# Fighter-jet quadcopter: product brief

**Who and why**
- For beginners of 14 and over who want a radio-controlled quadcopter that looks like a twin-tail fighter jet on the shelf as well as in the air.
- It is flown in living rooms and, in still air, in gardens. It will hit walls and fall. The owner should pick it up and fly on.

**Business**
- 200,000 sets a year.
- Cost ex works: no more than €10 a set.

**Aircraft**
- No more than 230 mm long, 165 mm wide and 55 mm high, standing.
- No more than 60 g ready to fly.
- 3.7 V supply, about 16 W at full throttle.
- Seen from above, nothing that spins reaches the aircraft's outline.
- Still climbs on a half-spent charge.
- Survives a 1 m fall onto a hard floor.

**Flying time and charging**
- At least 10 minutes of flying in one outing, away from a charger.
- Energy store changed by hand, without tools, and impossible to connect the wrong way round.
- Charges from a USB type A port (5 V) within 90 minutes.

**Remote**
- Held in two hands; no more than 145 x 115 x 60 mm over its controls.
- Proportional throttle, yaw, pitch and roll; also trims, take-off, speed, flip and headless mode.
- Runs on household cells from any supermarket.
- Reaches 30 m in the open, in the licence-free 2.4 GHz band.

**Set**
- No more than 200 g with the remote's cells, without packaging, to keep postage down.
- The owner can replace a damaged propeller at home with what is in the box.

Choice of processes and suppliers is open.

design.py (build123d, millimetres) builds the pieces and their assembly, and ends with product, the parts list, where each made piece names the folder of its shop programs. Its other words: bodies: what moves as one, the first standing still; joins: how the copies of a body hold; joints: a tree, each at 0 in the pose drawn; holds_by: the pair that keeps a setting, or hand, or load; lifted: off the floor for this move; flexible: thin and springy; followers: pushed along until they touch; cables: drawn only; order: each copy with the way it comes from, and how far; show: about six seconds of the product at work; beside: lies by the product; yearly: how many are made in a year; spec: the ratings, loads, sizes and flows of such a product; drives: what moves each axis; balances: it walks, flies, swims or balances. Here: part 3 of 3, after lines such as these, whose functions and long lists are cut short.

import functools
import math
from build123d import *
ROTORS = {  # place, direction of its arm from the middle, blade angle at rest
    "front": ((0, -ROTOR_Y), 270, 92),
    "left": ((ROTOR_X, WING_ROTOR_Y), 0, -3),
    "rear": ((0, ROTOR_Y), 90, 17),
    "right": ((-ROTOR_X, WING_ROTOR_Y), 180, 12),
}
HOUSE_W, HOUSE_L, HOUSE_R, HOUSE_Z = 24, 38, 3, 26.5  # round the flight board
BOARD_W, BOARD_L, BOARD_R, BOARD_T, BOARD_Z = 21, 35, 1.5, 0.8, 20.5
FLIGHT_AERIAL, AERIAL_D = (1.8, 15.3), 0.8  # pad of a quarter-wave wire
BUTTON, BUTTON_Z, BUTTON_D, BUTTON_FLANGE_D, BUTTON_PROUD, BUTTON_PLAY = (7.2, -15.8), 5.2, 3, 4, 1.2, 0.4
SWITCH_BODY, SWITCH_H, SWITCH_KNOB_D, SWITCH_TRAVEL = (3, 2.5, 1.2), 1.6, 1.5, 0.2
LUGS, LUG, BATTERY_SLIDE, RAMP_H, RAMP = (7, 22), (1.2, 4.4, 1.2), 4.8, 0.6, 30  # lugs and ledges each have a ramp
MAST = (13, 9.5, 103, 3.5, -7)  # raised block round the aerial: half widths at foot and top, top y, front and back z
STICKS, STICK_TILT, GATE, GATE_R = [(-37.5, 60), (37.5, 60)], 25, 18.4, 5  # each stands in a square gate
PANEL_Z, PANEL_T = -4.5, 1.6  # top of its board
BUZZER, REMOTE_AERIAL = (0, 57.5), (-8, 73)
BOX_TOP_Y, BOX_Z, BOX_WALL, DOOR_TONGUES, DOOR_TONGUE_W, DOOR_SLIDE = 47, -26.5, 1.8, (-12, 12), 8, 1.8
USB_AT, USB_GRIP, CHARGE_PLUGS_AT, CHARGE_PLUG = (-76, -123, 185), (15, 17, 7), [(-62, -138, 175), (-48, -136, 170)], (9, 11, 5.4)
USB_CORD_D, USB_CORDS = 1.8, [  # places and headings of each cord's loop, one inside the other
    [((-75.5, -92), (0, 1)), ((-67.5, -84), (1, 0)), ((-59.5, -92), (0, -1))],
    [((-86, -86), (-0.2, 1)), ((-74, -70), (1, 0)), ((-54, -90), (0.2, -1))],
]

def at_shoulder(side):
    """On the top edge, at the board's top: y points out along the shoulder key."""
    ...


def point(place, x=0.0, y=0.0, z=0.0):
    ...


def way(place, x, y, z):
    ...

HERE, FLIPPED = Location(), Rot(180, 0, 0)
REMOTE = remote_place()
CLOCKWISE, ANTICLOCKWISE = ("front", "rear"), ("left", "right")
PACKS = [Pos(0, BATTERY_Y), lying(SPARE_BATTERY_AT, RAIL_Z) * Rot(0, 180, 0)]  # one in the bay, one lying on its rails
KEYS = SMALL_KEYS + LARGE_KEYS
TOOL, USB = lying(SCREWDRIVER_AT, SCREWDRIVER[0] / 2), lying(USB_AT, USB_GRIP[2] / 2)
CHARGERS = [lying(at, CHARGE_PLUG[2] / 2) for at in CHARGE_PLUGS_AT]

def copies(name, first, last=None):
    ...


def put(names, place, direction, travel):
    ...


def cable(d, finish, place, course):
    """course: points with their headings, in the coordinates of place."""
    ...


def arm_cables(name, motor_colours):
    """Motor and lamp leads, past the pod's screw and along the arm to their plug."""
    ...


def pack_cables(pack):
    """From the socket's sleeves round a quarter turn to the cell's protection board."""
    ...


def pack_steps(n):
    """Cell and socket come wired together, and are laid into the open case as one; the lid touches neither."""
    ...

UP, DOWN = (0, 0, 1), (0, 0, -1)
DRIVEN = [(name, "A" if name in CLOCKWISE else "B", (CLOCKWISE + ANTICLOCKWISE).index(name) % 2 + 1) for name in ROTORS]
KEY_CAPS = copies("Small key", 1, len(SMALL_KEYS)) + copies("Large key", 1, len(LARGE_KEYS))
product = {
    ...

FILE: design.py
    # Rails of the aircraft
    #   VBAT 3.7 V; 4.4 A at full throttle, 5.4 A on a full cell, 11 A with all four motors at their peak: cell (9.9 A, 19.8 A peak) and its protection board
    #     -> two leads -> Battery socket -> Battery plug J1 (9 A, 15 A peak) -> planes of the flight board, and back through a 5 milliohm shunt.
    #   3.0 V, 30 mA: regulator U5 from VBAT, woken by the power switch SW1 (0.1 mA) and held on by the controller U1; it feeds U1, gyroscope U2, radio U3 and barometer U4.
    #   Motors (front, left, rear, right), 1.1 A each, 2.75 A peak: VBAT and low-side MOSFETs Q1 to Q4 (5 A) -> Arm sockets J2 to J5 (3 A) -> two leads in each arm. No brakes or encoders.
    #   Lamps, 10 mA each: VBAT, a resistor each and MOSFET Q5 -> the inner poles of the same sockets -> two leads in each arm.
    #   Current: the controller ramps each motor so that it stays under its peak, reads the shunt, and stops all four when a blocked rotor draws 1.5 A more than the throttle asks for 0.2 s.
    #   Stop: after a long press on the button the controller lets the 3.0 V rail drop, and the gate resistors shut all MOSFETs.
    # Rails of the remote
    #   4.5 V, 25 mA: three AAA cells in series -> six contacts -> resettable fuse F1 (0.2 A) -> diode. 3.0 V: regulator U2, woken by the power key, for controller, radio and sticks.
    # The two aerials are quarter-wave wires with a free end, soldered to their boards beforehand. Each arm's motor and lamp come wired to one keyed plug.
    "cables": [
        *[lead for name in ROTORS for lead in arm_cables(name, ("blue", "red") if name in CLOCKWISE else ("black", "white"))],
        *[lead for pack in PACKS for lead in pack_cables(pack)],
        cable(AERIAL_D, "white plastic", HERE, [((*FLIGHT_AERIAL, BOARD_Z + BOARD_T), UP), ((5.5, 16.5, HOUSE_Z - 2), (1, 0, 0)), ((9.8, 12, HOUSE_Z - 2), (0, -1, 0)), ((9.8, -6, HOUSE_Z - 2), (0, -1, 0))]),
        cable(AERIAL_D, "white plastic", REMOTE, [((*REMOTE_AERIAL, PANEL_Z), UP), ((-6, 78, PANEL_Z + 3), (0.3, 1, 0)), ((0, MAST[2] - 3, PANEL_Z + 3), (0, 1, 0))]),
        *[cable(USB_CORD_D, "white plastic", HERE, [
            (point(USB, x, -USB_GRIP[1]), way(USB, 0, -1, 0)), *[((*at, USB_CORD_D / 2 + 0.2), (*heading, 0)) for at, heading in cord],
            (point(charger, 0, -CHARGE_PLUG[1]), way(charger, 0, 1, 0))]) for x, cord, charger in zip((-3, 3), USB_CORDS, CHARGERS)],
    ],
    "order": [
        {"put": ["Frame-1"]},
        put(copies("Blue lamp", 1, 2) + copies("Red lamp", 1, 2) + ["Barometer pad-1"], HERE, DOWN, 12),
        *[put([f"Motor {hand}-{n}", f"Motor {hand} shaft-{n}"], HERE, DOWN, 20) for _, hand, n in DRIVEN],
        {"group": "flight board", "steps": [
            {"put": ["Flight board-1"]}, put(["Power switch-1", "Power switch knob-1"], HERE, DOWN, 5), put(copies("Arm socket", 1, 4), HERE, DOWN, 5),
            put(["Battery plug-1", *copies("Plug pin", 1, 2)], HERE, DOWN, 5)]},
        put(["@flight board"], HERE, DOWN, 15),
        put(copies("Board screw", 1, 2), HERE, DOWN, 12),
        put(copies("Arm plug", 1, 4), HERE, DOWN, 12),
        {"group": "belly", "steps": [{"put": ["Belly cover-1"]}, put(["Power button-1"], HERE, UP, 12)]},
        put(["@belly"], HERE, DOWN, 15),
        put(copies("Cover screw", 1, 4) + copies("Pod screw", 1, 4), HERE, DOWN, 15),
        put(["Body-1"], HERE, UP, 40),
        put(["Canopy-1"], HERE, UP, 10),
        put(copies("Propeller A", 1, 2) + copies("Propeller B", 1, 2), HERE, UP, 15),
        pack_steps(1),
        {"put": ["@battery 1"], "path": [[0, BATTERY_SLIDE, 0], [0, 0, -20]]},
        pack_steps(2),
        put(["@battery 2"], HERE, UP, 20),
        {"group": "remote", "steps": [
            {"group": "remote board", "steps": [
                {"put": ["Remote board-1"]},
                *[put([f"Key switch-{n}", f"Key plunger-{n}"], REMOTE, UP, 8) for n in range(1, len(KEYS) + 1)],
                *[put([f"{part}-{n}" for part in unit], REMOTE, UP, 8) for unit in (("Side switch", "Side plunger"), ("Stick unit", "Stick yoke", "Stick lever")) for n in (1, 2)],
                put(["Remote lamp-1"], REMOTE, UP, 20),
                put(copies("Cell contact", 1, 6), REMOTE, DOWN, 8),
                put(copies("Thumb stick", 1, 2), REMOTE, UP, 15),
                *[put([f"Shoulder key-{n}"], REMOTE * at_shoulder(side), (0, 1, 0), 10) for n, side in ((1, -1), (2, 1))],
            ]},
            {"put": ["Remote front-1"]},
            put(KEY_CAPS, REMOTE, DOWN, 20),
            put(["@remote board"], REMOTE, DOWN, 35),
            put(copies("Panel screw", 1, 4), REMOTE, DOWN, 20),
            put(["Remote back-1"], REMOTE, DOWN, 25),
            put(copies("Remote screw", 1, 4), REMOTE, DOWN, 25),
            put(copies("AAA cell", 1, 3), REMOTE, DOWN, 20),
            {"put": ["Cell door-1"], "path": [way(REMOTE, 0, DOOR_SLIDE, 0), way(REMOTE, 0, 0, -10)]},
            put(["Remote screw-5"], REMOTE, DOWN, 10),
        ]},
        put(["@remote"], HERE, UP, 20),
        put(["Propeller A-3", "Propeller B-3", *copies("Charging plug", 1, 2)], HERE, UP, 20),
        put(["Screwdriver handle-1", "Screwdriver blade-1"], HERE, UP, 20),
        put(["USB charger-1", "USB plug-1"], HERE, UP, 20),
    ],
    "beside": ["Remote front-1", "Battery case-2", "Propeller A-3", "Propeller B-3", "Screwdriver handle-1", "Screwdriver blade-1", "USB charger-1", "USB plug-1", *copies("Charging plug", 1, 2)],
    "show": [
        {"move": {"power button": BUTTON_PLAY + SWITCH_TRAVEL}, "seconds": 0.3},
        {"light": True, "move": {"power button": 0}, "seconds": 0.4},
        {"move": {"throttle stick": STICK_TILT, **{f"{name} rotor": 1440 for name in ROTORS}}, "seconds": 2},
        {"move": {"roll stick": STICK_TILT, **{f"{name} rotor": turn for name, turn in zip(ROTORS, (3600, 3960, 3600, 3240))}}, "seconds": 2, "steady": True},
        {"move": {"throttle stick": 0, "roll stick": 0, **{f"{name} rotor": 4680 for name in ROTORS}}, "seconds": 1.5},
    ],
    "spec": {"volts": 3.7, "watts": 16, "grams": 183},
}
